Hi, the neurosurgery departments we sell to keep asking for one thing: a robotic surgical microscope on a wheeled floor stand, with six driven axes, for brain and spine operations. The surgeon leads the head by its grips, and it stays where it is left or moves on under power. The surgeon, a colleague opposite and an assistant at the side all look through it, and the team watches two 24 inch screens on the stand. I expect to build 400 a year.

The lens has to get 1.4 m out from the stand's turning axis at 1.2 m above the floor, with 2 kg of accessories on the head. The head should tip 40° to either side and through 150° fore and aft. I want a 1:5 zoom and focus from 250 to 550 mm. If a lamp dies, light must be back within 5 s. If the power dies, one person must be able to push the head off the patient with 100 N. What stands on the floor must fit in 950 mm square. Parked, it goes through a 2.1 m high door and stays up on a 10° slope, as IEC 60601-1 asks. Keep it under 500 kg. Nurses work right beside it, so leave 25 mm for a finger and 120 mm for a foot round anything that moves. It gets 1,350 W at 230 V, must also run in 100 V countries, and is IP20.

Aim for a build cost of 60,000 euros. We're a machining and assembly shop. Our moulding press takes nothing longer than 400 mm, and at this volume I won't pay for any single tool above 40,000 euros.

**Design reasoning**

## What hangs on the arm

I estimate 14 kg for the head with its three binocular tubes and 13 kg for the wrist. With 2 kg of accessories, 29 kg hang at the boom's tip, 1.24 m ahead of its pivot in the parked pose. The boom adds 23 kg at about 0.5 m. Together that is 29 × 1.24 + 23 × 0.5 = 47 kg·m, or about 465 N·m. This moment shapes the stand.

Three axes place the head: slew A1, upright A2 and boom A3. Three turn it: swivel A4, side tilt A5 and fore-and-aft tilt A6.

## Options at the brief's limits

| Question | Option | Result |
|---|---|---|
| Who carries 465 N·m? | Drives alone | Over twice the 220 N·m peak of the large drive module |
| | Springs | Light, but at full reach the stand's centre of gravity lies about 0.17 m ahead of A1; a castor may touch down only 0.27 m ahead |
| | **Counterweight** | About 105 kg of cheap steel, which also ballasts the stand |
| Where does the boom's drive sit? | At the elbow | Over 4 kg, 0.9 m up: 4 × 0.9 / 0.365 = 10 kg more counterweight |
| | **In the column, with crank and rod** | One more rod |
| What keeps the swivel axis vertical? | A seventh drive at the tip | Each kilogram there costs 1.24 / 0.41 = 3 kg of counterweight |
| | **Levelling rods** | No motor |
| How does the head tilt sideways? | Hung from a pivot 0.33 m above it | 16 kg × 9.81 × 0.33 × sin 40° = 33 N·m, for a drive rated at 10 |
| | **Linkage that tilts it about its own middle** | More links, little torque |

## A weight that mirrors the head

The upright is 900 mm long above A2, with a tail of 365 mm below. A second parallelogram makes the weight link follow the boom, with the weight 410 mm from the tail pivot. So 105 × 0.41 = 43 kg·m stand against the boom's 47. At full reach the weight lies about 0.85 m behind A1, and its 89 kg·m outweigh the arm's 73.

An actuator shifts the stack by ±20 mm. That is 105 × 9.81 × 0.02 = 21 N·m, against 24 for 2 kg of accessories.

The drive rod's lever on the crank is 200 mm. The controller keeps A3 less A2 between −85° and +3°, so the lever never falls below 200 × sin 143° = 120 mm. The rod then sees 465 / 0.12 = 3.9 kN, only 6.5 MPa beside its M16 threads. Even four times that at their roots is far below the 95 MPa or so that 6061-T6 bears in fatigue.

Parked, the upright leans back 30° and the boom's top is at 2.04 m. Upright, it would stand at 2.16 m and miss the door.

## Two drive modules for six axes

A1 to A3 share one module: a 100:1 strain-wave gear with crossed roller bearing and a 0.9 N·m motor. A4 to A6 share a smaller hollow one, with a 10:48 belt ahead of its 100:1 gear, so that cables can pass through. All six use the same design of drive board.

| Axis | Needs | Has, rated / peak |
|---|---|---|
| A1 | About 200 kg·m² to 30°/s in 1 s: 105 N·m | 70 / 220 N·m |
| A2 | (52 × 0.9 − 105 × 0.365) × 9.81 × sin 47° = 61 N·m; about 68 with the links | 70 / 220 |
| A3 | (29 × 1.27 + 23 × 0.5 − 105 × 0.41) × 9.81 = about 52 N·m, untrimmed, with the boom's tip level with its pivot | 70 / 220 |
| A4 | Friction and acceleration | 10 / 36 |
| A5 | About 4 kg of yoke on a 95 mm link: 4 N·m; 2 kg of accessories at the lens add up to 3 | 10 / 36 |
| A6 | 2 kg at 140 mm: 2.7 N·m; the rest allows the head's centre to lie 50 mm off the axis | 10 / 36 |

The slew runs on two taper roller bearings on a steel post. Its drive turns against the post through two pins and a coupling that stands 1.5 mm clear, so the gear's bearing doesn't fight the taper bearings.

The brakes of A1 and A3 slip at 0.7 N·m, 70 N·m at the joint, so a hand can move the head without power. A2 keeps a 2 N·m brake, because its load is not fully balanced.

## Three observers, one lamp at a time

All three tubes are the same design. Each bends at two hinges, geared to half the tilt each, and the light runs along the hinges' axes, so the image neither wanders nor turns. The zoom's variator (f −11) runs from 0.41 to 2.45 times, which takes 11 × (1/0.41 − 1/2.45) = 22 mm.

Two xenon lamps stand 124 mm apart. A slide carries the end of the single light guide from one to the other at 60 mm/s, in 2.1 s.

## How the pieces are made

| Pieces | Material | Process and what it asks |
|---|---|---|
| Base | Cast iron | Sand cast with cores; only post seat, castor pads and threads machined |
| Upright and boom halves | Aluminium A356 | Sand cast, walls of 6 and 8 mm with at least 1° of draft |
| Masts | Aluminium 6063-T6 | One extrusion, sawn and milled |
| Column walls, strips, lamp housing | Aluminium 5052-H32 | Laser and brake, 2 mm |
| Weight and ballast plates; weight link | Steel S235; S355 | Laser cut, 25 mm |
| King post, main shaft | Steel C45 | Turned |
| Crank | Aluminium 7075-T6 | Milled from plate |
| Yoke, tilt link, head frame | Aluminium 6061-T6 | Milled from plate |
| Deck, column and weight covers | ABS | Thermoformed |
| Wrist covers, head shells, cable cowl | ABS | Injection moulded, 2.5 mm walls |
| Tube bases and bodies, eye barrels | Aluminium A356 | Investment cast, seats bored or reamed |
| Hinge gears | Brass C360 | Turned and hobbed |

Cost decides the boom. Milled from solid, one half starts as 1.8 × 0.57 × 0.065 m of plate, about 180 kg, while both finished halves weigh about 23 kg with their rod. Sand casting needs only patterns and core boxes, while a die for a piece 1.8 m long would cost far more than 40,000 euros. The column covers are 1.3 m high, far over the press's 400 mm, so they are formed from sheet; both are alike, as are both deck halves. The longest moulding, the cable cowl, is about 340 mm.

## Power, cables and stopping

The mains inlet sits on the column, so only the mains cord follows the slew and it needs no slip ring. At 100 V, 1,350 W is 13.5 A, hence a 16 A inlet. The controller holds the drives to 480 W; with 400 W of 24 V loads and one 300 W lamp that makes 1,180 W, and the supplies must reach 88 % efficiency.

One 10 mm trunk carries power, data, light guide and video fibre up the arm, through conduit loops at the joints. Two contactors in series cut the drives' 48 V when the stop button, a safety edge or the controller opens the circuit, and the brakes close.

## Building and servicing it

Ballast, castors, post, hub and deck go on the base first. The turret plate is built up aside with masts, upright, counterweight and crank, then bolted to the hub; the A1 drive follows. Then come walls, electronics, lamps and covers, and after them boom, wrist, head and monitors.

Two 12 mm pins lock upright and crank to the masts whenever the head is off. For service, a column cover lifts off after two screws, with its monitor in place.

## Against the brief

| Target | Verdict |
|---|---|
| Six driven axes, three observers, two screens | Met |
| 1.4 m out at 1.2 m height | Met: 1.6 m at 1.24 m |
| 40° to each side | Met with the head level fore and aft: 47.5°. To be tested when it is also tipped fore and aft: at 45° aside, the opposite tube reaches the yoke by 40° of that tilt, so the tilt left at 40° aside must be worked out |
| 150° fore and aft | Met without the opposite tube: 170°. Missed with it: under 70° with the finger gap kept, as it would reach the tilt link. Question to you: may it come off for steeper tilts? If not, the wrist needs a new layout |
| 2 kg of accessories | To be tested; A2 has almost no rated torque to spare. If the weighed arm asks for more than 70 N·m, the counterweight must grow |
| Zoom 1:5 | Met by calculation: 1:6 |
| Focus 250 to 550 mm | To be tested; designed for 200 to 625 |
| Light back in 5 s | To be tested: 2.1 s plus ignition |
| 100 N without power | To be tested. Slewing takes 70 / 0.7 = 100 N at 0.7 m from A1, and more closer in, plus the gear's friction. In use the controller must keep the head far enough out to stay under 100 N |
| 950 mm square on the floor | Met: about 835 mm with castors swung outward |
| 2.1 m door | Met: 2.04 m |
| 10° slope | To be tested. Without ballast I estimate only 10.1° to 10.5°, too thin a margin, so 40 kg of steel plates hang in the base, 0.13 m up. With the centre of gravity of all else about 0.76 m up, the tangent rises from 0.178 to (412 × 0.76 × 0.178 + 40 × 0.27) / (412 × 0.76 + 40 × 0.13) = 0.209, or about 11.8°. Neither base nor plates can be lightened |
| Under 500 kg | To be tested: rated at 412 + 40 = 452 kg with the ballast in. The 412 are an estimate, so it must be weighed |
| Finger and foot gaps | 26 mm at the upright, 26.5 mm at the counterweight, about 125 mm over the deck. Full cheeks on the upright beside the drive rod would leave only 16 mm, so they are cut back: the rod clears them by √(32² + 30²) − 16 = 28 mm, and the rod's bracket clears the upright by about 29 mm. Missed at the elbow, where the boom's tail closes on the upright's back, and at the head, where tube and tilt link close up. A soft gaiter, to be tested against the 70 − 68 = 2 N·m that A2 has left, must close the elbow, and A5 and A6 must stop 25 mm before the tube, however it is bent or turned by hand, meets link or yoke, at the cost of some tilt. Missed also between the tilt link and the post of its parallel strap, where the end of A5 leaves 55 × cos 47.5° − 27 − 7 = 3 mm: this needs a guard, not yet in the model. The monitors' swings end only where they come to the column or the upright, so they need stops that keep the gap |
| 1,350 W, 100 V, IP20 | To be tested |
| 60,000 euros | Not costed; shared drives, castings, plate weights and formed covers serve it. Before release it needs a costing, and each tool a price to hold against the 40,000 euros |

Trade-offs, and what they leave open:
- The counterweight is covered but swings out behind the column. Where it never enters the column's slot, its cover needs a safety edge in the stop circuit, and the drives need a speed limit, still to be worked out, at which the brakes stop it within the edge's give. For A1 that is at most 5°/s, not 30: √(2 × 70 / 200 × 0.014 / 1.1) = 0.09 rad/s, for 14 mm of give 1.1 m behind the axis. Whether a surgeon can still lead the head so slowly is to be tested.
- The trim relieves A3 only.
- The brakes have no hand release, and A2 stays put without power.
- The controller must limit two pairs of axes: A2 with A3, where the arm's links can meet and the side tube can reach the lamp housing, and A5 with A6, where the opposite tube can reach the yoke.
- Each grip fits the bar at one setting only. Set 30° higher, it would meet the tilt housing at the end of A5, and a hand could be crushed. Its three pins are unevenly spaced, and at any other angle they hold it 12 mm off the bar, where the collar finds no thread. So it can't be set lower either.
- The drape's suction hose ends in the open upright, with no closed way to the head. It must be led on to there, or be shown to draw the drape tight from where it ends.
- The dioptre rings have no end stop, the eyepieces are pressed in, and the monitor arms swing through short ranges. A ring could drop on the patient, so each needs a stop. It has to be worked out inside the ring, as there is no room to spare between the opposite tube and the tilt link.
- The cowl, wrist covers and grips keep sharp inside corners, which must be rounded before their tools are cut.
- Strength and fits still need trials.

Open points, not yet in the model below:
- Release waits for the costing and tool prices, the drape hose's way to the head or proof that it works without, the rounded corners, the gaiter, the guard at the tilt link, the monitors' stops, the weight's edge and speed limit, the stops for the dioptre rings, and both limits on the head.
- The opposite tube waits for your answer.

design.py (build123d, millimetres) builds the pieces and their assembly, and ends with product, the parts list, where each made piece names the folder of its shop programs. Its other words: bodies: what moves as one, the first standing still; joins: how the copies of a body hold; joints: a tree, each at 0 in the pose drawn; stops: copies that meet at the end of a range; loops: pins that close a linkage; couples: gears, screws, belts and cables; cables: drawn only; order: each copy with the way it comes from, and how far; show: about six seconds of the product at work; bends: pressed aside as the other moves; yearly: how many are made in a year; spec: the ratings, loads, sizes and flows of such a product; drives: what moves each axis; tools: tool points with their payload. Part 1 of 6:

FILE: design.py
"""Robotic surgical microscope on a counterbalanced floor stand with six driven axes."""

import math
from contextlib import contextmanager
from functools import cache

from build123d import *


def polar(r, angle, about=(0, 0)):
    return (about[0] + r * math.cos(math.radians(angle)), about[1] + r * math.sin(math.radians(angle)))


def circle_of(count, diameter, start=0):
    return [polar(diameter / 2, start + 360 * k / count) for k in range(count)]


def grid(xs, ys):
    return [(x, y) for x in xs for y in ys]


PITCH = {3: 0.5, 4: 0.7, 5: 0.8, 6: 1, 8: 1.25, 10: 1.5, 12: 1.75, 16: 2}
CLEAR = {3: 3.4, 4: 4.5, 5: 5.5, 6: 6.6, 8: 9, 10: 11, 12: 13.5, 16: 17.5}
CLINCH = {3: (4.2, 6.3, 1.5), 4: (5.4, 7.9, 2)}  # shank, body, height
PRESS, TIGHT, SLIP = 0.02, 0.08, 0.05  # on the diameter
SHELL, DRAFT, SEAM = 2.5, 1.0, 0.06  # moulded covers
SHUT_OFF = 3  # the angle at which core and cavity meet in a cover's notch
CAST_WALL, CAST_DRAFT, CAST_STOCK = 6, 1.5, 2.5

# Base
BASE_TURN = -2
BASE_HALF, BASE_LOBE, BASE_WAIST = 408, 290, 185
BASE_BOTTOM, BASE_TOP, BASE_WALL, BASE_ROOF = 30, 177, 9, 10
DECK_TOP, DECK_WALL, DECK_HOLE = 197, 3, 196
DECK_SCREWS = grid((-60, 60), (-115, 115))
CASTORS = grid((-305, 305), (-305, 305))
CASTOR_HEIGHT, CASTOR_BAY, CASTOR_WHEEL, CASTOR_TRAIL, CASTOR_HEADING = 153, 150, 148, 32, 22  # a short trail, so that the parked stand stays up on a slope of 10 degrees
ROOT_POCKET = (100, 155, 141)  # in the top of each lobe's root: its radii about the castor, and its foot
WELL, WELL_FLOOR = 150, (46, 64)
KEEL, KEEL_SCREWS = (25, 3), grid((150,), (-70, 70))  # ballast under the base's roof: the plates' thickness, and their number on each side
KEEL_OUTLINE = [(97, -78, 5), (190, -170, 5), (225, -150, 5), (225, 150, 5), (190, 170, 5), (97, 78, 5)]  # between well, ribs and outer wall
POST, POST_PILOT, POST_FLANGE, POST_TOP, POST_GAP = 70, 84, 130, 198, 1.5
POST_SCREWS, POST_DOWELS = circle_of(8, 108, 22.5), circle_of(2, 46)
TAPER_OUTER, TAPER_WIDTH, TAPER_LEVELS = 110, 25, (68, 150)  # 32014
HUB_SCREWS, HUB_PILOT = circle_of(8, 160, 22.5), 114

# Column: in each half, x runs along the wall, y up and z outward
COLUMN_X, COLUMN_HALF, COLUMN_TOP = -175, 250, 1530
TURRET = (206, 226)
WALL_Y, SHEET = 126, 2
MAST_WIDTH, MAST_DEPTH, MAST_PORTS = 240, 32, (-109, -40, 40, 109)
CAP = 10
MAST_LENGTH = COLUMN_TOP - CAP - TURRET[1]
MAST_TAPS = (-88, 88)
WALL_SCREWS = grid(MAST_TAPS, (280, 680, 1250, 1480))
COVER_WALL, COVER_BOTTOM, COVER_KNEE = 3, 203, 15
BELLY, NECK, SHOULDER = 136, 66, (1140, 1370)
COVER_FACETS = [(0, 0, 0), (150, 0, 19), (238, 30, 50)]  # start, drop and slope of each facet
STRIP_LEG, STRIP_WIDTH, BRUSH_BACK = 125, {"near": 97, "far": 27}, 11  # the upright passes each strip with 26 for a finger
STRIP_FROM, APRON = {"front": 660, "rear": 1315}, 955
RECESS = (45, 1031, 64, 120)  # out from the wall, height, width, length
BRACKET_HOLES, BRACKET_REACH = (-40, 40), 20
COVER_SCREWS = grid((-100, 100), (COLUMN_TOP - CAP / 2,))
JAMB_LEVELS, JAMB_LEG, JAMB_SCREWS, SAFETY_EDGE = (230, 1311), 21, (-515, 0, 515), (240, 1090)
HANDLE_TUBE, HANDLE_Y, HANDLE_LEVELS, HANDLE_REACH = 25, (110, 188), (830, 1110), 160
STAY, STAY_SCREWS = (22, 6), (-116, -99)  # steel angles from the handles to the masts
HOLDER_LEVELS, HOLDER_DEPTH, HOLDER_WEB, HOLDER_PEG = (300, 660), 66, 16, (33, 390)
HOOK_AT, HOOK = (31, 677), (10, 20)  # the foot control's peg: out from the wall and height; diameter and length
HOUSING_FRONT, HOUSING_HALF, HOUSING_LEVELS = 301, (190, 220), (287, 593, 656)
HOUSING_BACK = COLUMN_X + COLUMN_HALF + 1
LAMP_WALL_X = 82
BOXES = {"Computer": ("near", 480, 300, 100), "Video unit": ("near", 835, 212, 60), "Power supply": ("far", 480, 300, 100), "Fuse block": ("far", 728, 40, 24),
         "Drape pump": ("far", 1177, 70, 45), "Contactor": ("far", 945, 56, 55), "Shunt regulator": ("far", 1330, 60, 40)}  # side, level, height, depth
SAFETY_BOARD, SAFETY_LEVEL, SAFETY_HOLES = (150, 100), 830, grid((-68, 68), (-43, 43))
SAFETY_POSTS = grid((8,), (-30, 30))  # behind the middle terminals
TERMINALS = {"48 V in": (-56, -42), "contactors": (8, -42), "A1": (67, -32), "A2": (67, -18), "trim": (67, -3), "A3": (67, 13), "wrist": (67, 27),
             "stop button": (40, 42), "near edge": (22, 42), "far edge": (4, 42), "first coil": (-56, 42), "second coil": (-30, 42), "controller": (-68, 28)}

# Monitors
MONITOR = (610, 368, 55)
MONITOR_ARM, MONITOR_LINK, MONITOR_PEDESTAL, FRICTION, SPRING_SEAT = 165, (70, 33), 17, 4, 17
MONITOR_SHOULDER = {"near": (-150, -118), "far": (-125, 118)}
MONITOR_ANGLES = {"near": (-26, 194, 3, 6), "far": (11, 169, 180, 1)}  # lower link, upper link, heading, tilt
MONITOR_RANGES = {"near": ([-105, 30], [-10, 75], [-100, 5]), "far": ([-45, 95], [-115, 5], [-15, 95])}  # shoulder, elbow, swivel
MONITOR_UNFOLDED = {"near": 60, "far": -60}  # the elbow's angle at which the other two have their range
TILT_HEIGHT, VESA_OFFSET = 35, (63, 132)

# Arm: seen from -y, with w toward the viewer
ARM_Y = 35
A2_AT = (COLUMN_X, 1070)
UPRIGHT, UPRIGHT_ANGLE, UPRIGHT_HALF, TAIL = 900, 120, 38, 365
CRANK_FRONT, CRANK_REAR, CRANK_ANGLE = 200, 150, -20
CRANK_W = (46, 71)
WEIGHT_ARM, WEIGHT_ANGLE, WEIGHT_PLATE, TRIM = 410, 168, (520, 25), 20
WEIGHT_FLAT, WEIGHT_TURN = 110, 52  # one flat clears the tie rod by a finger, the other the deck by a foot, 120
WEIGHT_SCREWS, FILLER_SCREWS, WEIGHT_STACKS, WEIGHT_SKIN, WEIGHT_DRAFT = 60, 200, {"near": 1, "far": 3}, 2, 3
CARRIAGE, CARRIAGE_PLAY, GUIDE_HALF, PAD = (110, 43), 0.5, 22.5, (90, 25, 3)
LOCK, A2_LOCK, A3_LOCK = 12, -215, 98  # holes for the service pins that hold upright and crank while the arm is out of balance
LEVEL_ARM, LEVEL_ANGLE, LEVER, LEVER_HALF = 76, 175, 110, 7
BOOM_TIP, BOOM_WALL = (1237, -304), 8
BOOM_ROD_BOW = 14  # angle of the curved rod's ends to its chord
BOOM_CROWN = ((-184, -3210), 3400, 42, 0.25)  # upper facet: centre, radius, half width there, slope
BOOM_FLANK = ((202, -4130), 4245, 68, -0.12)  # lower facet
BOOM_BACK = [(1399, -203, 12), (547, 239, 3300), (-404, 178, 8), (-283, 33, 8)]
BOOM_LOBE = [(-168, 33), (-71, -80, 25), (202, 25)]
BOOM_BELLY = [(668, -4, 2600), (1098, -185, 30), (1185, -388, 45), (1268, -388, 25)]
BOOM_SCREWS = [(-300, 156), (-240, 52), (-20, 169), (330, 133), (400, 21), (680, 65), (760, -50), (1000, -38), (1130, -215), (1355, -200), (1228, -370)]
BOOM_SEAMS = [("flank", (-108, 105), (-45, -85)), ("flank", (1185, -130), (1210, -270)),  # of the tail, the nose and the cover round the conduit
              ("crown", (1088, -54), (1080, -110)), ("crown", (1134, -72), (1126, -128))]
BOOM_DOWELS, DOWEL_SLOT = [(-170, 172), (1290, -165)], (6 + SLIP, 8, 12)  # the slot's width, length and depth
BRACKET_SCREWS, BRACKET_HALF = [(140, 30), (218, 38)], 22
BOOM_FEED, BOOM_OUTLET = (150, 72), 1100
BOOM_CLAMPS = [(20, -42), (190, 64), (1237, -245)]  # holes for the milling fixture
UPRIGHT_SCREWS = [(-280, -27), (-170, -35), (-170, 52)] + grid((160, 400, 640, 840), (-33,)) + grid((90, 340, 580, 820), (96,))
PIVOT, PIVOT_BEARING, PIVOT_SEAT, PIVOT_SCREWS = 25, (25, 42, 9), (23, 32), circle_of(4, 44, 45)
ROLLER_BEARING, TAIL_SEAT, CRANK_SEAT = (25, 52, 23), (9, 32), (43, 66)  # BS2-2205, C0 44 kN, for 11 kN at most in the counterbalance
A3_AT = polar(UPRIGHT, UPRIGHT_ANGLE, A2_AT)
TAIL_AT = polar(-TAIL, UPRIGHT_ANGLE, A2_AT)
TIP_AT = (A3_AT[0] + BOOM_TIP[0], A3_AT[1] + BOOM_TIP[1])
TIE_AT = polar(-CRANK_REAR, CRANK_ANGLE, TAIL_AT)
ROD_PIN = polar(CRANK_FRONT, CRANK_ANGLE)
TIE_PIN = polar(CRANK_REAR, CRANK_ANGLE + 180 - WEIGHT_ANGLE)
ROD_ENDS = {16: (42, 15, 21, 66, 36), 8: (24, 9, 16, 42, 22)}  # eye, its width, ring width, length, start of the rod
ROD_PLANE = LEVER_HALF + ROD_ENDS[8][2] / 2

# Large drive, A1 to A3: z = 0 at the output face
GEAR_PILOT, GEAR_FLANGE, GEAR_BODY, GEAR_OUTPUT, GEAR_FACE = 113, 138, 100, 96, 14
GEAR_SCREWS, OUTPUT_SCREWS = circle_of(8, 125, 22.5), circle_of(6, 76)
MOTOR_CASE, STATOR, MOTOR_END, MOTOR_SCREWS = 110, 85, (86, 99), circle_of(4, 98, 45)
BRAKE_SCREWS = circle_of(3, 44, 90)
BOARD, BOARD_FLATS, BOARD_BORE, BOARD_SCREWS = 74, 64, 14, circle_of(3, 62)
PLUGS = {"supply": (-5.5, -18.5), "motor": (-22, -3.5), "brake": (-27, 13.5), "CAN": (26, -16), "motor encoder": (12, -19.5), "joint encoder": (12, -26.5)}
MOUTHS = {"supply": (-8, -31.6), "motor": (-35.2, 0)}  # of the two power sockets, which lie flat and open at the board's rim
GEAR_RATIO = 100

# Wrist: x toward the yoke, y to the head's front
WRIST_Y, WRIST_TURN = -77, 4
SWIVEL_LEVELS, SWIVEL_HALF, SWIVEL_BACK, A4_FACE = (1440, 1658), 57, 106, 1448
SWIVEL_CHIN = (1482, 6)
SWIVEL_GATE = (38, SWIVEL_LEVELS[0])  # on the covers' underside, over the neck
NECK_LEVELS, NECK_DIAMETER = (1401, 1408, 1438), 105
A5_Z, A5_FACE, LINK, LINK_DEPTH, PARALLEL = 1310, -4, 95, (64, 92), 55
YOKE_DROP, YOKE_ELBOW, YOKE_DEPTH, YOKE_CRANK = 318, (142, -177), (95, 105, 149), 26
YOKE_SEAM = ((-390, -400), 557, 0.8)  # centre, radius, depth
YOKE_SCREWS = [(8, 44), (116, -52), (186, -196)]
YOKE_SHAFT, YOKE_BEARING, ELBOW_BEARING, LINK_PIN = 15, (15, 28, 7), (10, 26, 8), 6
A6_AT, A6_FACE = (10, 980), 42
SMALL_PILOT, SMALL_FLANGE, SMALL_OUTPUT, SMALL_BORE, SMALL_FACE = 58, 74, 50, 14, 8
SMALL_SCREWS, SMALL_POSTS, SMALL_OUTPUT_SCREWS = circle_of(3, 66), circle_of(3, 66, 60), circle_of(4, 36, 45)
BELT_CENTRES, BELT_PITCH, BELT_TEETH, BELT_LEVEL, MOTOR_LEVEL = 61.8, 3, (10, 48), 36, (48, 52)
BOARD_TURN = -135  # so that both power sockets face a corner of the cover, with 20 or more for their plugs
WRIST_BOARD_SCREWS = circle_of(3, 62, BOARD_TURN)
SERVO_SCREWS = [(BELT_CENTRES + x, y) for x, y in grid((-15.5, 15.5), (-15.5, 15.5))]

# Head: origin on A6, in the head's middle plane
HEAD_X, HEAD_HALF, HEAD_FRAME = -32, 62, (-42, 36, 46)
HEAD_OUTLINE = [(82, -108, 3), (82, 32, 10), (26, 64, 10), (-138, 64, 10), (-155, 0, 12), (-155, -86, 14), (-136, -128, 10), (-98, -128, 5), (-86, -108, 4)]
FRAME_OUTLINE = [(72, -102, 5), (72, 30, 5), (23.5, 58, 5), (-130, 58, 5), (-145, 2, 5), (-145, -60, 5), (-85, -102, 5)]
FRAME_SCREWS, SHELL_SCREWS = [(66, -96), (-83, -97), (-139.5, -25), (-20, 53.5), (67.5, 0)], [(50, -75), (-112, -50)]
HEAD_GATE = (-116, HEAD_OUTLINE[6][1])  # on the shells' underside
OPTIC_Y, STEREO, OBJECTIVE_SCREWS = 10, 22, circle_of(3, 62, 90)
PORTS, PORT_LENGTH = {"main": ((47.75, 44), 60), "rear": ((-137.5, 30), 165)}, 42  # place on the frame, direction
PORT_SCREWS, RING, RING_FLOOR = [(0, -18), (0, 18)], (66, 14), 6
SENSOR_AT = (12, -13)
SIDE_AT, SIDE_TUBE, SIDE_REACH, SIDE_LEG, SIDE_RISE = (0, -22), 44, 234, 92, 45
TUBE_TILTS, TUBE_TURNS = {"main": -42, "rear": -18, "side": -60}, {"main": 12, "rear": 0, "side": -10}  # from the straight line; in the ring
TUBE_HINGE, HINGE_TEETH, TOWER, CHEEK, BEAM = 23, 26, 22, (22.3, 43), 12  # the first hinge's height; gears of module 1; half widths
EYE_SPAN, EYE_RANGE, EYE_SEAT, SPAN_BAR_AT, SPAN_BAR_HALF = 62, (55, 75), 68, (38, 48), 37.3
DIOPTRE_TRAVEL = (-5, 8)  # -8 to +5 dioptres with a 25 mm eyepiece are 8 mm of it; at the end the ring comes off
GRIP_BAR, GRIP_BAR_HALF, GRIP_ARM, GRIP_RAKE = (-60, 104), 81, 170, 50
GRIP_CRANK, GRIP_POSES = 30, {1: (30, 80), -1: (180, 60)}  # the arm's angle to the bar; the hub's setting, which leaves all of A5's range free, and the roll of the grip


# Drawing helpers

ORIGIN = [(0, 0)]


def wrap(*circles):
    """The face inside a string drawn counter-clockwise round circles (x, y, r); r < 0 is a hollow."""
    runs, edges = [], []
    for (x0, y0, r0), (x1, y1, r1) in zip(circles, circles[1:] + circles[:1]):
        side = math.degrees(math.atan2(y1 - y0, x1 - x0) - math.acos((r0 - r1) / math.hypot(x1 - x0, y1 - y0)))
        runs.append((side, polar(r0, side, (x0, y0)), polar(r1, side, (x1, y1))))
    for (x, y, r), (before, _, start), (after, end, far) in zip(circles, runs[-1:] + runs[:-1], runs):
        if r:
            sweep = (after - before) % 360 - (360 if r < 0 else 0)
            edges.append(Edge.make_three_point_arc(start, polar(r, before + sweep / 2, (x, y)), end))
        edges.append(Edge.make_line(end, far))
    return Face(Wire(edges))


def rim(corners, inset=0.0):
    """A polygon, counter-clockwise, with a radius at corners (x, y, r), moved in by inset."""
    circles = []
    for a, b, c in zip(corners[-1:] + corners[:-1], corners, corners[1:] + corners[:1]):
        u, v = (Vector(q[0] - p[0], q[1] - p[1]).normalized() for p, q in ((a, b), (b, c)))
        hand = math.copysign(1, u.cross(v).Z)
        r = hand * max(b[2] - hand * inset, 0.6) if len(b) > 2 else 0
        centre = Vector(b[:2]) + Vector(-u.Y - v.Y, u.X + v.X) * ((inset + r) / (1 + u.dot(v)))
        circles.append((centre.X, centre.Y, r))
    return wrap(*circles)


def oblong(x0, x1, y0, y1, r=0):
    return [(x, y, r) if r else (x, y) for x, y in ((x0, y0), (x1, y0), (x1, y1), (x0, y1))]


def panel(*sizes):
    return rim(oblong(*sizes))


def rounds(d, at=ORIGIN):
    return [Face(Wire.make_circle(d / 2)).moved(Pos(*p)) for p in at]


def pierced(face, *holes):
    return Face(face.outer_wire(), [hole.outer_wire() for hole in holes])


def slab(faces, z0, z1, on=Plane.XY, mode=Mode.ADD):
    faces = faces if isinstance(faces, list) else [faces]
    extrude([on.offset(z0) * face for face in faces], z1 - z0, dir=on.z_dir, mode=mode)


def pocket(faces, z0, z1, on=Plane.XY):
    slab(faces, z0, z1, on, Mode.SUBTRACT)


def disc(d, z0, z1, at=ORIGIN, on=Plane.XY):
    slab(rounds(d, at), z0, z1, on)


def bore(d, z0, z1, at=ORIGIN, on=Plane.XY):
    pocket(rounds(d, at), z0, z1, on)


def turn(*profile, at=ORIGIN, on=Plane.XY, mode=Mode.ADD):
    """Revolves a closed profile of (diameter, z) about the plane's normal."""
    section = Face(Wire.make_polygon([(d / 2, 0, z) for d, z in profile]))
    add([on * Pos(*p) * Solid.revolve(section, 360, Axis.Z) for p in at], mode=mode)


def tap(m, z0, z1, at=ORIGIN, on=Plane.XY):
    """A blind thread from z0 to z1; its core hole goes two pitches further."""
    bore(m, z0, z1, at, on)
    bore(round(m - PITCH[m] + 0.01, 1), z1, z1 + math.copysign(2 * PITCH[m], z1 - z0), at, on)


def drilled(d, z0, z1, at=ORIGIN, on=Plane.XY):
    """A blind hole from z0 to z1, with the drill's point."""
    turn((0, z0), (d, z0), (d, z1), (0, z1 + math.copysign(0.3 * d, z1 - z0)), at=at, on=on, mode=Mode.SUBTRACT)


def seat(d, z0, z1, at=ORIGIN, on=Plane.XY):
    """A fitting bore with a lead-in at z0."""
    turn((0, z0), (d + 1, z0), (d, z0 + math.copysign(0.5, z1 - z0)), (d, z1), (0, z1), at=at, on=on, mode=Mode.SUBTRACT)


def sink(m, z0, z1, at=ORIGIN, on=Plane.XY):
    """A hole for a countersunk screw whose head lies at z0."""
    cone = z0 + math.copysign((2.24 * m - CLEAR[m]) / 2, z1 - z0)
    turn((0, z0), (2.24 * m, z0), (CLEAR[m], cone), (CLEAR[m], z1), (0, z1), at=at, on=on, mode=Mode.SUBTRACT)


def boss(d, z0, z1, at=ORIGIN, draft=2, on=Plane.XY, mode=Mode.ADD):
    """A cast or moulded boss, d across at its free end z0."""
    turn((0, z0), (d, z0), (d + 2 * abs(z1 - z0) * math.tan(math.radians(draft)), z1), (0, z1), at=at, on=on, mode=mode)


def lug(d, z0, z1, at, wall):
    """A cast boss; near the face wall's edge, a web of its own width runs into that edge."""
    foot = tuple(wall.outer_wire().closest_points(Vector(*at, 0))[0])[:2]
    if math.dist(at, foot) > d / 2 + 22:
        return boss(d, z0, z1, [at])
    lean = abs(z1 - z0) * math.tan(math.radians(2))
    add(Solid.make_loft([wrap((*at, d / 2 + more), (*foot, d / 2 + more)).outer_wire().moved(Pos(0, 0, z)) for z, more in ((z0, 0), (z1, lean))], ruled=True))


def drafted(corners, z0, z1, draft=DRAFT, inset=0.0, edge=0, on=Plane.XY):
    """A prism that narrows from z0 to z1, where its edge is rounded."""
    lean = abs(z1 - z0) * math.tan(math.radians(draft))
    body = Solid.make_loft([rim(corners, inset + more).outer_wire().moved(Pos(0, 0, z)) for z, more in ((z0, 0), (z1, lean))], ruled=True)
    if edge > 0:
        body = body.fillet(edge, body.edges().group_by(Axis.Z)[-1 if z1 > z0 else 0])
    return on * body


def round_notch(d, z0, z1, on, s):
    """The core's plug for a half-round notch to the side s of the seam; its end, outside the wall at z1, leans for the cavity to shut on."""
    out = on.z_dir * math.copysign(1, z1 - z0)
    end = facing(on.offset(z1).origin, out + Vector(s * math.tan(math.radians(SHUT_OFF)), 0, 0))
    add(prism(rounds(d)[0], z0, 2 * z1 - z0, on).split(end, Keep.BOTTOM))


def groove(p, q, normal, depth=1):
    """A seam: a V of 110 degrees along the line from p to q, which lies in the face with that normal."""
    along = Vector(q) - Vector(p)
    on = Plane(p, x_dir=Vector(normal).cross(along), z_dir=along)
    pocket(rim([(0, -depth), (2.8 * depth, depth), (-2.8 * depth, depth)]), 0, along.length, on)


def prism(face, z0, z1, on=Plane.XY):
    return Solid.extrude(on.offset(z0) * face, on.z_dir * (z1 - z0))


def level(z):
    return [edge for edge in edges() if abs(edge.bounding_box().min.Z - z) < 1e-3 and edge.bounding_box().size.Z < 1e-3]


def facing(origin, normal, x=None):
    return Plane(origin, x_dir=x, z_dir=normal)


class Sheet:
    """A sheet metal piece: a base face and its flanges, folded and flat."""

    def __init__(self, face, thickness=SHEET, radius=SHEET, k=0.38):
        self.thickness, self.radius, self.k, self.base = thickness, radius, k, face
        self.flat, self.folded, self.bends = [face], [prism(face, 0, thickness)], []

    def flange(self, p, q, angle, face):
        """Folds face up from the edge p to q; it lies to the left, and its x runs from p."""
        length, allowance = math.dist(p, q), math.radians(angle) * (self.radius + self.k * self.thickness)
        edge = Pos(*p) * Rot(0, 0, math.degrees(math.atan2(q[1] - p[1], q[0] - p[0])))
        axis = self.thickness + self.radius
        knee = Solid.revolve(Plane.XZ * panel(0, length, 0, self.thickness), angle, Axis((0, 0, axis), (1, 0, 0)))
        frame = edge * Pos(0, 0, axis) * Rot(angle, 0, 0) * Pos(0, 0, -axis)
        self.folded += [edge * knee, frame * prism(face, 0, self.thickness)]
        self.flat += [edge * panel(0, length, 0, allowance), edge * Pos(0, allowance) * face]
        self.bends.append(([tuple((edge * Pos(x, allowance / 2)).position)[:2] for x in (0, length)], angle))
        return self


# The list of pieces

PIECES, MAKERS, LENGTHS = {}, {}, {}
WHITE, GREY, BLACK = "#ecebe6 paint", "#c9cac6 plastic", "#17181a paint"
ALUMINIUM, STRONG_ALUMINIUM, SHEET_ALUMINIUM, CAST_ALUMINIUM = "aluminium 6061-T6", "aluminium 7075-T6", "aluminium 5052-H32", "aluminium A356"
STEEL, ALLOY_STEEL = "steel C45", "alloy steel 42CrMo4"


def listed(name, **entry):
    def register(maker):
        PIECES[name], MAKERS[name] = entry, cache(maker)
        return maker
    return register


def made(name, material, finish, **more):
    return listed(name, folder=name.lower().replace(" ", "_"), material=material, finish=finish, **more)


def bought(name, order, finish, grams, material="steel", **more):
    return listed(name, bought=order, finish=finish, grams=grams, material=material, **more)


def threads(m, z0, z1, at=ORIGIN, on=Plane.XY, male=False, pitch=None):
    return [{"male": male, "d": m, "pitch": pitch or PITCH[m], "from": on.from_local_coords((*p, z0)), "to": on.from_local_coords((*p, z1))} for p in at]


# Standard parts

CAP_HEAD = {3: 5.5, 4: 7, 5: 8.5, 6: 10, 8: 13, 10: 16, 12: 18, 16: 24}


def make_screw(kind, m, length):
    with BuildPart() as part:
        if kind == "ISO4762":
            turn((0, -length), (m - 0.7, -length), (m, 0.35 - length), (m, 0), (CAP_HEAD[m], 0), (CAP_HEAD[m], 0.9 * m), (CAP_HEAD[m] - 0.2 * m, m), (0, m))
            pocket(rim(circle_of(6, 0.9 * m)), 0.45 * m, m)
        elif kind == "ISO4026":
            turn((0, -length), (0.78 * m, -length), (m, 0.12 * m - length), (m, 0), (0, 0))
            pocket(rim(circle_of(6, 0.58 * m)), -0.6 * m, 0)
        elif kind == "ISO10642":
            turn((0, -length), (m, -length), (m, -0.62 * m), (2.24 * m, 0), (0, 0))
            pocket(rim(circle_of(6, 0.7 * m)), -0.4 * m, 0)
        else:
            turn((0, -length), (m - 0.7, -length), (m, 0.35 - length), (m, 0), (1.88 * m, 0), (1.88 * m, 0.1 * m), (1.7 * m, 0.25 * m), (0.8 * m, 0.55 * m), (0, 0.55 * m))
            pocket(rim(circle_of(6, 0.7 * m)), 0.25 * m, m)
    return part.part


def make_ring(inner, outer, length):
    with BuildPart() as part:
        disc(outer, 0, length)
        if inner:
            bore(inner, 0, length)
    return part.part


def make_nut(m, flats, height):
    with BuildPart() as part:
        slab(rim(circle_of(6, flats / math.cos(math.pi / 6))), 0, height)
        bore(m, 0, height)
    return part.part


def make_clinch(m):
    shank, body, high = CLINCH[m]
    with BuildPart() as part:
        turn((m, -0.9), (shank, -0.9), (shank, 0), (body, 0), (body, high), (m, high))
    return part.part


def make_standoff(length):
    with BuildPart() as part:
        slab(rim(circle_of(6, 6.3)), 0, length)
        disc(3, -5, 0)
        bore(3, length - 6.5, length)
    return part.part


def make_grommet(hole, wall):
    with BuildPart() as part:
        turn((hole - 5, -1.5), (hole - 1, -1.5), (hole + 1.2, 0), (hole, 0), (hole, wall), (hole + 3, wall), (hole + 3, wall + 1.5), (hole - 5, wall + 1.5))
    return part.part


def make_rod_end(m):
    eye, width, _, length, start = ROD_ENDS[m]
    with BuildPart() as part:
        disc(eye, -width / 2, width / 2)
        disc(width - 1, eye / 2 - 3, start - m / 2 - 1, on=Plane.YZ)
        disc(m, start - m / 2 - 1, length, on=Plane.YZ)
        bore(1.5 * m + 0.1, -width, width)
        bore(1.8 * m + 0.1, -m / 4 - 0.05, m / 4 + 0.05)
    return part.part


def make_rod_end_ring(m):
    _, width, wide, *_ = ROD_ENDS[m]
    with BuildPart() as part:
        disc(1.5 * m, -width / 2, width / 2)
        disc(1.8 * m, -m / 4, m / 4)
        disc(1.3 * m, -wide / 2, wide / 2)
        bore(m, -wide, wide)
    return part.part


def standard(name, maker, *sizes, **entry):
    if name not in PIECES:
        listed(name, **entry)(lambda: maker(*sizes))
        LENGTHS[name] = sizes[-1]
    return name


def screw(m, length, kind="ISO4762"):
    """Socket screws are of grade 10.9; those in drives, pivots and counterweights are set with medium thread locker."""
    word = {"ISO4762": "Screw M", "ISO7380": "Button screw M", "ISO10642": "Countersunk screw M", "ISO4026": "Set screw M", "TAPPING": "Tapping screw "}[kind]
    return standard(f"{word}{m}x{length}", make_screw, kind, m, length, bought=f"{kind} {'M' * (kind != 'TAPPING')}{m}x{length}")


def dowel(d, length):
    return standard(f"Dowel {d}x{length}", make_ring, 0, d, length, bought=f"ISO2338 {d}x{length}")


def hard_pin(d, length, grade="p6"):
    over = {"p6": PRESS, "m5": PRESS / 2}[grade]
    return standard(f"Hardened pin {d}x{length}", make_ring, 0, d + over, length, bought=f"hardened dowel pin {d} x {length}, press-fit grade {grade}", finish="steel", material="bearing steel 100Cr6")


def sleeve(inner, outer, length):
    size = f"{inner}x{outer}x{length:g}"
    return standard(f"Sleeve {size}", make_ring, inner + 0.1, outer, length, bought=f"steel distance sleeve {size}", finish="steel", material="steel")


def clinch(m):
    return standard(f"Clinch nut M{m}", make_clinch, m, bought=f"CLINCH M{m}")


def standoff(length):
    return standard(f"Standoff M3x{length}", make_standoff, length, bought=f"hexagon standoff M3x{length}, male and female", finish="brass", material="brass",
                    threads=threads(3, 0, -5, male=True) + threads(3, length, length - 6.5))


def grommet(hole, wall=SHEET):
    return standard(f"Grommet {hole}", make_grommet, hole, wall, bought=f"rubber cable grommet for a {hole} mm hole in a wall of {wall} mm", finish="black rubber", material="rubber")


def prism_cell(angle, d):
    return standard(f"Prism {angle}", make_ring, 0, d, 13, bought=f"{angle} degree deflecting prism, edged to {d} mm", finish="clear", material="glass")


def lens(d, thickness, focal=None):
    f = f" f {focal}" if focal else ""
    return standard(f"Lens {d}{f}", make_ring, 0, d - SLIP, thickness, bought=f"coated achromatic lens{f}, {d} mm", finish="clear", material="glass")


# Base and slew bearing

def base_outline():
    quarter = [(BASE_WAIST, 0, 240), (BASE_HALF, BASE_LOBE, 28), (BASE_LOBE, BASE_HALF, 28)]
    return [(*polar(math.hypot(x, y), math.degrees(math.atan2(y, x)) + 90 * k), r) for k in range(4) for x, y, r in quarter]


def castor_bays(side):
    """The room for each castor, or the solid round it."""
    section = Plane.XZ * rim([(0, 0), *side, (0, side[-1][1])])
    return [Pos(*p) * Rot(0, 0, math.degrees(math.atan2(p[1], p[0]))) * Solid.revolve(section, 360, Axis.Z) for p in CASTORS]


def round_castors(section, z):
    """A section (radius, height) swung round each castor, between the side walls and from the base's top to z."""
    inside = drafted(base_outline(), BASE_TOP, z, 2 * CAST_DRAFT, BASE_WALL + 5)
    ring = Solid.revolve(Plane.XZ * rim(section), 360, Axis.Z)
    return [(Pos(*p) * Rot(0, 0, math.degrees(math.atan2(p[1], p[0]))) * ring) & inside for p in CASTORS]


def root_pockets():
    """Under the deck they follow the castor bays, so that the wall stays even."""
    near, far, foot = ROOT_POCKET
    return round_castors([(near, BASE_TOP), (far - 2, foot, 4), (far, BASE_TOP)], foot)


@cache
def base_casting():
    roof = BASE_TOP - BASE_ROOF
    ribs = [Rot(0, 0, a) * drafted(oblong(-300, 300, -7, 7), roof + 1, WELL_FLOOR[0] + 8) for a in (45, 135)]
    hollow = drafted(base_outline(), BASE_BOTTOM - 1, roof, CAST_DRAFT, BASE_WALL + 4).cut(*castor_bays([(CASTOR_BAY + BASE_WALL + 1, 0), (CASTOR_BAY + BASE_WALL + 5, BASE_TOP)]), *ribs)
    with BuildPart() as part:
        add(drafted(base_outline(), BASE_TOP, BASE_BOTTOM, CAST_DRAFT).cut(*castor_bays([(CASTOR_BAY + 4, 0), (CASTOR_BAY, CASTOR_HEIGHT, 55)]), hollow))
        add(root_pockets(), mode=Mode.SUBTRACT)
        boss(WELL + 24, WELL_FLOOR[0] - CAST_STOCK, roof + 1)
        boss(WELL, WELL_FLOOR[1], BASE_TOP, mode=Mode.SUBTRACT)
        boss(POST_PILOT - 8, WELL_FLOOR[0] - CAST_STOCK, WELL_FLOOR[1], mode=Mode.SUBTRACT)
        boss(50, CASTOR_HEIGHT - CAST_STOCK, CASTOR_HEIGHT + 1, CASTORS)
    return part.part


@made("Base", "cast iron", BLACK)
def make_base():
    with BuildPart() as part:
        add(base_casting())
        bore(WELL + 30, WELL_FLOOR[0] - 5, WELL_FLOOR[0])
        bore(54, CASTOR_HEIGHT - 5, CASTOR_HEIGHT, CASTORS)
        seat(POST_PILOT, *WELL_FLOOR)
        bore(10, *WELL_FLOOR, POST_SCREWS)
        bore(16, CASTOR_HEIGHT, BASE_TOP, CASTORS)
        bore(5, BASE_TOP - BASE_ROOF, BASE_TOP, DECK_SCREWS)
        bore(10, BASE_TOP - BASE_ROOF, BASE_TOP, [(s * x, y) for s in (-1, 1) for x, y in KEEL_SCREWS])
    return part.part


@made("Ballast plate", "mild steel S235", BLACK)
def make_ballast_plate():
    """Keeps the parked stand up on a slope of 10 degrees with some margin."""
    with BuildPart() as part:
        slab(rim(KEEL_OUTLINE), 0, KEEL[0])
        bore(CLEAR[10], 0, KEEL[0], KEEL_SCREWS)
    return part.part


def deck_form(wall):
    return drafted(base_outline(), BASE_TOP - 4, DECK_TOP - wall, 10, wall + 1, 8 - wall)


@cache
def deck_blank():
    return deck_form(0).cut(deck_form(DECK_WALL)) & prism(panel(0.5, 500, -500, 500), BASE_TOP + 0.1, DECK_TOP)


@made("Deck", "ABS", WHITE)
def make_deck():
    with BuildPart() as part:
        add(deck_blank())
        bore(DECK_HOLE, BASE_TOP, DECK_TOP)
        bore(CLEAR[5], BASE_TOP, DECK_TOP, DECK_SCREWS)
    return part.part


CASTOR = f"twin-wheel castor 150 mm, {CASTOR_TRAIL} mm trail, 250 kg, with swivel lock, brake and cable deflector"
AXLE = Plane.XZ.shift_origin((-CASTOR_TRAIL, 0, CASTOR_WHEEL / 2))


@bought("Castor stem", CASTOR, "steel", 190, threads=threads(16, CASTOR_HEIGHT, BASE_TOP - 2, male=True))
def make_castor_stem():
    with BuildPart() as part:
        turn((0, 105), (26, 105), (26, 111), (20, 111), (20, CASTOR_HEIGHT - 6), (34, CASTOR_HEIGHT - 6), (34, CASTOR_HEIGHT), (16, CASTOR_HEIGHT), (16, BASE_TOP - 2), (0, BASE_TOP - 2))
    return part.part


@bought("Castor body", CASTOR, GREY, 900, "PA6")
def make_castor_body():
    with BuildPart() as part:
        slab(rim([(-CASTOR_TRAIL - 61, 40, 20), (10, 40, 10), (20, 10), (30, 10), (24, 146.9, 4), (-36, 146.9, 30), (-CASTOR_TRAIL - 65, 100, 40)]), -17, 17, Plane.XZ)
        add(drafted(oblong(8, 58, -40, 40, 14), 8, 40, 14, edge=4))
        turn((0, 104.9), (26.1, 104.9), (26.1, 111.1), (20.1, 111.1), (20.1, 148), (0, 148), mode=Mode.SUBTRACT)
        bore(CASTOR_WHEEL + 4, 17, 50, on=AXLE)
        bore(CASTOR_WHEEL + 4, -17, -50, on=AXLE)
        bore(14.1, -20, 20, on=AXLE)
    return part.part


@bought("Castor wheels", CASTOR, GREY, 700, "PA6")
def make_castor_wheels():
    hub = CASTOR_WHEEL - 14
    half = [(14, 17.1), (30, 17.1), (30, 19), (hub, 19), (hub, 42), (hub - 16, 45), (56, 47), (54, 46), (0, 47)]
    with BuildPart() as part:
        turn(*[(d, -z) for d, z in half[::-1]], *half, on=AXLE)
    return part.part


@bought("Castor tyre", CASTOR, "#3a3c3e rubber", 90, "TPU")
def make_castor_tyre():
    with BuildPart() as part:
        turn((CASTOR_WHEEL - 14, 19), (CASTOR_WHEEL - 4, 19), (CASTOR_WHEEL, 23), (CASTOR_WHEEL, 38), (CASTOR_WHEEL - 4, 42), (CASTOR_WHEEL - 14, 42))
    return part.part


NUT_LEVEL, HUB_OUTER = TAPER_LEVELS[1] + TAPER_WIDTH, 134
NUT_LOCK = facing((0, 0, 6), (1, 0, 0))
HUB_ACCESS = facing((HUB_OUTER / 2, 0, NUT_LEVEL + NUT_LOCK.origin.Z), NUT_LOCK.z_dir)  # the key's way to the nut's set screw


@made("King post", STEEL, "blackened steel", threads=threads(POST, NUT_LEVEL, NUT_LEVEL + 14, male=True, pitch=2))
def make_king_post():
    foot, low = WELL_FLOOR[0], TAPER_LEVELS[0]
    with BuildPart() as part:
        turn((25, foot - 14), (POST_FLANGE - 2, foot - 14), (POST_FLANGE, foot - 13), (POST_FLANGE, foot), (POST_PILOT - SLIP, foot), (POST_PILOT - SLIP, low - 1), (POST_PILOT - 2, low),
             (POST, low), (POST, NUT_LEVEL + 13), (POST - 4, NUT_LEVEL + 15), (POST - 4, POST_TOP - 1), (POST - 6, POST_TOP), (25, POST_TOP))
        bore(CLEAR[10], foot - 14, foot, POST_SCREWS)
        bore(10, POST_TOP - 14, POST_TOP, POST_DOWELS)
    return part.part


TAPER = "taper roller bearing 32014 X, 70x110x25"


@bought("Taper cone", TAPER, "steel", 520)
def make_taper_cone():
    with BuildPart() as part:
        turn((POST, 0), (88, 0), (88, 2), (102, 2), (92, TAPER_WIDTH - 2), (82, TAPER_WIDTH - 2), (82, TAPER_WIDTH), (POST, TAPER_WIDTH))
    return part.part


@bought("Taper cup", TAPER, "steel", 320)
def make_taper_cup():
    with BuildPart() as part:
        turn((102.1, 2), (TAPER_OUTER, 2), (TAPER_OUTER, TAPER_WIDTH), (92.1, TAPER_WIDTH), (92.1, TAPER_WIDTH - 2))
    return part.part


@bought("Locknut", "bearing locknut KMK 14, M70x2", "steel", 270, threads=threads(POST, 0, 12, pitch=2) + threads(6, POST / 2, 46, on=NUT_LOCK))
def make_locknut():
    with BuildPart() as part:
        turn((POST, 0), (85, 0), (92, 3), (92, 12), (POST, 12))
        pocket([Rot(0, 0, 45 + 90 * k) * panel(42.5, 50, -4, 4) for k in range(4)], 0, 12)
        bore(6, 0, 50, on=NUT_LOCK)
    return part.part


@made("Turret hub", ALUMINIUM, "aluminium")
def make_turret_hub():
    (low, high), top = TAPER_LEVELS, TURRET[0]
    with BuildPart() as part:
        turn((TAPER_OUTER + 1, low + 2), (HUB_OUTER - 2, low + 2), (HUB_OUTER, low + 3), (HUB_OUTER, top - 18), (178, top - 18), (178, top), (HUB_PILOT - SLIP, top), (HUB_PILOT - SLIP, top + 2.5), (HUB_PILOT - 1, top + 3),
             (TAPER_OUTER + 0.6, top + 3), (TAPER_OUTER + 0.6, high + 26), (TAPER_OUTER, high + 24), (TAPER_OUTER, high), (98, high), (98, low + TAPER_WIDTH), (TAPER_OUTER, low + TAPER_WIDTH), (TAPER_OUTER, low + 2.5))
        bore(8, top - 18, top, HUB_SCREWS)
        bore(10, 0, -15, on=HUB_ACCESS)
    return part.part


def output_flange(length):
    """A flange for the large gear's output face at z = 0, with its pilot."""
    turn((0, -length), (GEAR_OUTPUT - 1, -length), (GEAR_OUTPUT, 0.5 - length), (GEAR_OUTPUT, -0.5), (GEAR_OUTPUT - 1, 0), (40 - SLIP, 0), (40 - SLIP, 2.5), (39 - SLIP, 3), (0, 3))
    bore(CLEAR[8], -length, 0, OUTPUT_SCREWS)


COUPLING = TURRET[1] - GEAR_FACE - POST_TOP - POST_GAP


@made("Post coupling", STEEL, "blackened steel")
def make_post_coupling():
    """It stands clear of the post and takes only torque, by two pins, so that the taper bearings alone carry the column."""
    with BuildPart() as part:
        output_flange(COUPLING)
        bore(14, -COUPLING, 7.5 - COUPLING, OUTPUT_SCREWS)
        bore(10, -COUPLING, -3, [(y, x) for x, y in POST_DOWELS])
    return part.part


# Large drive

GEAR = "strain wave reducer unit, size 32, 100:1, with crossed roller bearing and lip seals; output flange to order: 6 x M8 on 76, pilot 40, M4 in the centre"
MOTOR = "frameless brushless motor 85 x 13, 48 V, 250 W, 0.9 N m rated, 2.9 N m peak"
BRAKE, SLIP_BRAKE = "spring-closed holding brake 24 V 7 W, 2 N m", "spring-closed brake 24 V 7 W, set to 0.7 N m, with a lining for slipping"
SHAFT_FLAT = panel(6, 12, -8, 8)


@bought("Large gear housing", GEAR, "steel", 1700)
def make_large_gear_housing():
    with BuildPart() as part:
        turn((96.1, 4), (GEAR_PILOT - SLIP, 4), (GEAR_PILOT - SLIP, GEAR_FACE), (GEAR_FLANGE, GEAR_FACE), (GEAR_FLANGE, 26), (GEAR_BODY - SLIP, 26), (GEAR_BODY - SLIP, 48), (80.5, 48), (80.5, 24.1),
             (96.1, 24.1), (96.1, 18.05), (102.1, 18.05), (102.1, 11.95), (96.1, 11.95))
        bore(CLEAR[6], GEAR_FACE, 26, GEAR_SCREWS)
    return part.part


@bought("Large gear output", GEAR, "steel", 1150, threads=threads(8, 0, 16, OUTPUT_SCREWS) + threads(4, 4, 24))
def make_large_gear_output():
    with BuildPart() as part:
        turn((40, 0), (GEAR_OUTPUT, 0), (GEAR_OUTPUT, 12), (102, 12), (102, 18), (GEAR_OUTPUT, 18), (GEAR_OUTPUT, 24), (80, 24), (80, 46), (78.4, 46), (78.4, 24), (4, 24), (4, 4), (40, 4))
        bore(8, 0, 16, OUTPUT_SCREWS)
    return part.part


@bought("Wave generator", GEAR, "steel", 350)
def make_wave_generator():
    with BuildPart() as part:
        turn((0, 29), (26, 29), (26, 34), (78.3, 34), (78.3, 46), (0, 46))
        pocket(rounds(14)[0] - SHAFT_FLAT, 29, 46)
    return part.part


@made("Motor housing", ALUMINIUM, "aluminium")
def make_motor_housing():
    end = MOTOR_END[0]
    with BuildPart() as part:
        turn((GEAR_BODY + 1, 26), (GEAR_FLANGE, 26), (GEAR_FLANGE, 33), (GEAR_FLANGE - 2, 34), (MOTOR_CASE, 34), (MOTOR_CASE, end), (STATOR + 1, end), (STATOR, end - 0.5), (STATOR, 61), (36, 61),
             (35, 60.5), (35, 51), (30, 51), (30, 48.5), (GEAR_BODY, 48.5), (GEAR_BODY, 26.5))
        bore(CLEAR[6], 26, 34, GEAR_SCREWS)
        tap(4, end, end - 10, MOTOR_SCREWS)
    return part.part


@bought("Stator", MOTOR, "copper", 300)
def make_stator():
    with BuildPart() as part:
        turn((76, 61), (STATOR - SLIP, 61), (STATOR - SLIP, 78), (80, 78), (78, 83), (56, 83), (52, 78), (52, 66), (56, 62), (76, 62))
    return part.part


@bought("Rotor magnets", MOTOR, "dark grey", 90)
def make_rotor_magnets():
    return make_ring(40, 51, 15)


@made("Rotor shaft", STEEL, "steel")
def make_rotor_shaft():
    with BuildPart() as part:
        turn((7, 30), (13, 30), (14 + PRESS, 30.5), (14 + PRESS, 46), (16, 46), (17, 46.5), (17, 61), (21, 61), (21, 63), (44, 63), (44, 65), (40 - SLIP, 65), (40 - SLIP, 79.5), (39, 80), (21, 80), (21, 87), (17, 87),
             (17, 97.5), (16, 98), (14 + PRESS, 98), (14 + PRESS, 114.5), (13, 115), (7, 115))
        pocket(SHAFT_FLAT, 30, 46)
        pocket(SHAFT_FLAT, 98, 115)
    return part.part


@made("Motor end plate", ALUMINIUM, "aluminium")
def make_motor_end_plate():
    z0, z1 = MOTOR_END
    with BuildPart() as part:
        turn((36, z0 - 2), (STATOR - 1, z0 - 2), (STATOR - SLIP, z0 - 1.5), (STATOR - SLIP, z0), (MOTOR_CASE, z0), (MOTOR_CASE, z1), (30, z1), (30, 97), (35, 97), (35, z0 - 1.5))
        bore(CLEAR[4], z0, z1, MOTOR_SCREWS)
        bore(8, z1 - 5, z1, MOTOR_SCREWS)
        tap(3, z1, z1 - 7, BRAKE_SCREWS + BOARD_SCREWS)
        bore(7, z0 - 2, z1, [(-36, 0)])
    return part.part


@bought("Brake body", BRAKE, "dark grey", 130)
@bought("Slip brake body", SLIP_BRAKE, "dark grey", 130)
def make_brake_body():
    with BuildPart() as part:
        turn((20, 99), (52, 99), (52, 111), (20, 111), (20, 105.1), (38.2, 105.1), (38.2, 101.9), (20, 101.9))
        bore(CLEAR[3], 99, 111, BRAKE_SCREWS)
    return part.part


@bought("Brake disc", BRAKE, "steel", 25)
@bought("Slip brake disc", SLIP_BRAKE, "steel", 25)
def make_brake_disc():
    with BuildPart() as part:
        disc(19.8, 99.5, 110)
        disc(38, 102, 105)
        pocket(rounds(14)[0] - SHAFT_FLAT, 99, 110)
    return part.part


def encoder_case():
    with BuildPart() as part:
        turn((26.2, 0), (52, 0), (52, 5), (26.2, 5))
        bore(CLEAR[3], 0, 5, BRAKE_SCREWS)
    return part.part


@bought("Motor encoder", "magnetic motor encoder 5 V, 14 bit", "green plastic", 10, "PBT")
def make_motor_encoder():
    return encoder_case()


@bought("Motor encoder ring", "magnetic motor encoder 5 V, 14 bit", "dark grey", 6)
def make_motor_encoder_ring():
    return make_ring(14 + SLIP, 26, 3.5)


JOINT_ENCODER = "absolute hollow-shaft encoder 5 V, 19 bit, with its own ball bearing"
ENCODER_ROD, ROD_THREAD = (24, 116), (10, 9)  # between its shoulders; the threads beyond them


@bought("Joint encoder", JOINT_ENCODER, "green plastic", 10, "PBT")
def make_joint_encoder():
    return encoder_case()


@bought("Joint encoder disc", JOINT_ENCODER, "dark grey", 10)
def make_joint_encoder_disc():
    return make_ring(4.05, 26.1, 4)

@made("Encoder rod", "stainless steel 303", "steel", threads=[t for z, run in zip(ENCODER_ROD, (-ROD_THREAD[0], ROD_THREAD[1])) for t in threads(4, z + math.copysign(2, run), z + run, male=True)])
def make_encoder_rod():
    """One shoulder is drawn tight on the gear's output, and a nut clamps the encoder's disc on the other; both threads get thread locker."""
    (low, high), (inner, outer) = ENCODER_ROD, ROD_THREAD
    with BuildPart() as part:
        turn((0, low - inner), (3.2, low - inner), (4, low - inner + 0.4), (4, low - 2), (3, low - 2), (3, low), (6, low),
             (6, high), (3, high), (3, high + 2), (4, high + 2), (4, high + outer - 0.4), (3.2, high + outer), (0, high + outer))
    return part.part


@made("Drive board", "FR4", "green")
def make_drive_board():
    with BuildPart() as part:
        disc(BOARD, 0, 1.6)
        slab(panel(-BOARD, BOARD, -BOARD_FLATS / 2, BOARD_FLATS / 2), 0, 1.6, mode=Mode.INTERSECT)
        bore(BOARD_BORE, 0, 1.6)
        bore(3.2, 0, 1.6, BOARD_SCREWS)
    return part.part


DRIVE_COVER = 42


@cache
def drive_cover_room():
    with BuildPart() as part:
        turn((0, 0), (MOTOR_CASE - 2 * SHELL, 0), (MOTOR_CASE - 2 * SHELL - 1.5, DRIVE_COVER - SHELL - 1.5), (MOTOR_CASE - 2 * SHELL - 4.5, DRIVE_COVER - SHELL), (0, DRIVE_COVER - SHELL))
        add(drafted(oblong(44, 60, -10, 10), 0, 14, 3))
    return part.part


@made("Drive cover", "ABS", "#2c2e31 plastic")
def make_drive_cover():
    with BuildPart() as part:
        turn((0, 0), (MOTOR_CASE, 0), (MOTOR_CASE - 1.5, DRIVE_COVER - 3), (MOTOR_CASE - 7.5, DRIVE_COVER), (0, DRIVE_COVER))
        add(drive_cover_room(), mode=Mode.SUBTRACT)
        bore(CLEAR[3], DRIVE_COVER - SHELL, DRIVE_COVER, BOARD_SCREWS)
    return part.part


# Column

SIDES = {"near": 1, "far": -1}  # the sign of a half's x along the arm's reach
NOSE = 118
HOUSING_SPLAY = math.degrees(math.atan2(HOUSING_HALF[1] - HOUSING_HALF[0], HOUSING_FRONT - HOUSING_BACK))
HOUSING_SCREW = (202, sum(TURRET) / 2)  # back from the front, height
HOUSING_SIDES = [facing((*polar(HOUSING_SCREW[0], 180 - s * HOUSING_SPLAY, (HOUSING_FRONT, s * HOUSING_HALF[0])), HOUSING_SCREW[1]), polar(1, s * (90 - HOUSING_SPLAY))) for s in (-1, 1)]
LAMP_WALL_SCREWS = grid((LAMP_WALL_X + 20,), (-150, 0, 150))
MAST_SCREWS = grid([COLUMN_X + x for x in MAST_PORTS], (MAST_DEPTH / 2 - WALL_Y, WALL_Y - MAST_DEPTH / 2))


def cover_plan(depth, inner):
    """The outline inside a cover that stands depth from the wall, from its front edge to its rear, on the far side."""
    (_, (flat, _, _), (knee, drop, _)), y = COVER_FACETS, WALL_Y + depth - inner
    return [(COLUMN_X + s * x, y - d) for s, run in ((1, 1), (-1, -1)) for x, d in [(COLUMN_HALF, drop + 16), (knee - 1, drop), (flat, 0)][::run]]


def turret_outline():
    far = cover_plan(BELLY, COVER_WALL + 2)
    nose = [(x, HOUSING_HALF[0] + (HOUSING_FRONT - x) * math.tan(math.radians(HOUSING_SPLAY)) - SHEET - 0.1) for x in (NOSE, HOUSING_BACK + 4)]
    half = [(*nose[0], 4), nose[1], *far]
    return rim(half + [(p[0], -p[1], *p[2:]) for p in half[::-1]])


def turret_blank():
    notch = panel(-500, -215, -86, 86, 20)  # the counterweight swings through it
    windows = [panel(-370, 20, *ys, 20) for ys in ((150, 210), (-210, -150))]
    return pierced((turret_outline() - notch).face(), *windows, *rounds(HUB_PILOT - 3))


@made("Turret plate", ALUMINIUM, WHITE)
def make_turret_plate():
    z0, z1 = TURRET
    with BuildPart() as part:
        slab(turret_blank(), z0, z1)
        seat(HUB_PILOT, z0, z1)
        bore(6, z0, z1, GEAR_SCREWS + LAMP_WALL_SCREWS)
        bore(CLEAR[8], z0, z1, HUB_SCREWS + MAST_SCREWS)
        bore(14, z0, z0 + 8.5, MAST_SCREWS)
        bore(5, z1 - 10, z1, grid([COLUMN_X + x for x in BRACKET_HOLES], [s * (WALL_Y + BELLY - COVER_WALL - BRACKET_REACH) for s in (-1, 1)]))
        for side in HOUSING_SIDES:
            tap(4, -SHEET, -SHEET - 10, on=side)
    return part.part


def mast_section():
    """A hollow ribbed extrusion with four screw ports; y runs in from its outer face."""
    cells = [panel(*sorted((s * x0, s * x1)), 8, MAST_DEPTH - 3, 2) for s in (-1, 1) for x0, x1 in ((1.5, 33.5), (46.5, 72.5), (75.5, 102.5))]
    return pierced(panel(-MAST_WIDTH / 2, MAST_WIDTH / 2, 0, MAST_DEPTH, 2), *cells, *rounds(6.8, grid(MAST_PORTS, (MAST_DEPTH / 2,))))


ANCHOR, ANCHOR_SEAT, ANCHOR_HEAD = polar(LEVEL_ARM, LEVEL_ANGLE), 20, (25, 3)
LOCKS = {"near": polar(A3_LOCK, CRANK_ANGLE, (0, A2_AT[1])), "far": polar(A2_LOCK, 180 - UPRIGHT_ANGLE, (0, A2_AT[1]))}
ACCESS, ACCESS_AT = 30, (TIE_AT[0] - COLUMN_X, TIE_AT[1] - TURRET[1])  # for the driver of the tie rod's lower screw
ANCHOR_AXIS = Vector(-ANCHOR[0], 0, A2_AT[1] - TURRET[1] + ANCHOR[1])


def box_screws(name):
    _, z, height, _ = BOXES[name]
    return grid(MAST_TAPS, (z - height / 2 - 9, z + height / 2 + 9))


def stay_screws(s):
    return grid([s * x for x in STAY_SCREWS], HANDLE_LEVELS)


@made("Mast", "aluminium 6063-T6", "black anodised")
def make_mast():
    face = Plane.XZ.shift_origin((0, 0, A2_AT[1] - TURRET[1]))
    with BuildPart() as part:
        slab(mast_section(), 0, MAST_LENGTH)
        seat(GEAR_PILOT, 0, -MAST_DEPTH, on=face)
        bore(6, 0, -8, GEAR_SCREWS, face)
        for d, depth in ((ANCHOR_SEAT, MAST_DEPTH), (ANCHOR_HEAD[0] + 1, ANCHOR_HEAD[1])):
            bore(d, 0, -depth, on=face.shift_origin(ANCHOR_AXIS))
        bore(ACCESS, 0, -MAST_DEPTH, [ACCESS_AT], Plane.XZ)
        bore(LOCK, 0, -MAST_DEPTH, [(x, y - TURRET[1]) for x, y in LOCKS.values()], Plane.XZ)
        for depth, places in ((8, WALL_SCREWS), (12, stay_screws(1) + stay_screws(-1))):
            bore(5, 0, -depth, [(x, y - TURRET[1]) for x, y in places], Plane.XZ)
        bore(4, 0, -8, sorted({(x, y - TURRET[1]) for name in BOXES for x, y in box_screws(name)}), Plane.XZ)
        bore(3, 0, -8, [(x, SAFETY_LEVEL + y - TURRET[1]) for x, y in SAFETY_HOLES], Plane.XZ)
        for z0, z1 in ((0, 24), (MAST_LENGTH, MAST_LENGTH - 24)):
            bore(8, z0, z1, grid(MAST_PORTS, (MAST_DEPTH / 2,)))
    return part.part


def cover_profile(low, high, drop=0.0):
    """Height and depth along the column's side, closed far inside."""
    return [(low, -900), (high, -900), (high, NECK - drop), (SHOULDER[1], NECK - drop, 600), (SHOULDER[0], BELLY - drop, 400), (low, BELLY - drop)]


def cover_form(wall):
    body = None
    for start, drop, slope in COVER_FACETS:
        for s in (1, -1) if slope else (1,):
            way = Vector(s * math.cos(math.radians(slope)), 0, -math.sin(math.radians(slope)))
            section = Plane.YZ.offset(s * start) * rim(cover_profile(COVER_BOTTOM - 60, COLUMN_TOP + 60, drop), wall / abs(way.X))
            facet = Solid.extrude(section.moved(Pos(way * -900)), way * 1300)
            body = facet if body is None else body & facet
    knees = [edge for edge in body.edges() if abs(abs(edge.center().X) - COVER_FACETS[2][0]) < 12 and edge.center().Z > 0 and edge.bounding_box().size.X < 12]
    return body.fillet(COVER_KNEE - wall, knees)


@made("Column cover", "ABS", WHITE)
def make_column_cover():
    with BuildPart() as part:
        add(cover_form(0))
        slab(panel(-COLUMN_HALF, COLUMN_HALF, COVER_BOTTOM, COLUMN_TOP), 0, BELLY + 1, mode=Mode.INTERSECT)
        add(cover_form(COVER_WALL), mode=Mode.SUBTRACT)
        bore(CLEAR[4], NECK - COVER_WALL - 1, NECK + 1, COVER_SCREWS)
    return part.part


def folded(sheet):
    with BuildPart() as part:
        add(sheet.folded)
    return part.part


KNEE = 2 * SHEET
WALL_LEVELS = (TURRET[1] + 1, COLUMN_TOP - CAP - 0.5)
STRIP_SCREWS = {"front": grid((30, 100), (700, 1100, 1480)), "rear": grid((30, 100), (1350, 1480))}  # in from the column's end, height
HOLDER_SCREWS = [(50, z) for z in (HOLDER_LEVELS[0] + 30, HOLDER_LEVELS[1] - 30)]
INLET, EARTH_PIN, STOP_BUTTON = (45, 343), (45, 270), (36, 1180)  # on the far rear flange
FRONT_SCREWS = {"near": [(11, 1505)], "far": [(52, 672), (68, 672)]}  # out from the wall, height
INLET_CUT, INLET_SCREWS = (18, 27), grid((0,), (-33, 33))  # half the cut-out's width and height
JAMB_MIDDLE, JAMB_IN = sum(JAMB_LEVELS) / 2, 14
WALL_WAY, WALL_HOLE = (175, 560), 44
WALL_WINDOWS = [(-72, 72, *levels, 12) for levels in ((260, 660), (1170, 1490))]  # where the mast stands behind it
WALL_FAN, FAN_SCREWS = (-182, 900), grid((-41, 41), (-41, 41))  # it blows into the arm's slot what rises through the turret plate's windows


def jamb_screws(s):
    return [(s * (JAMB_IN - COLUMN_HALF), JAMB_MIDDLE + z) for z in JAMB_SCREWS]
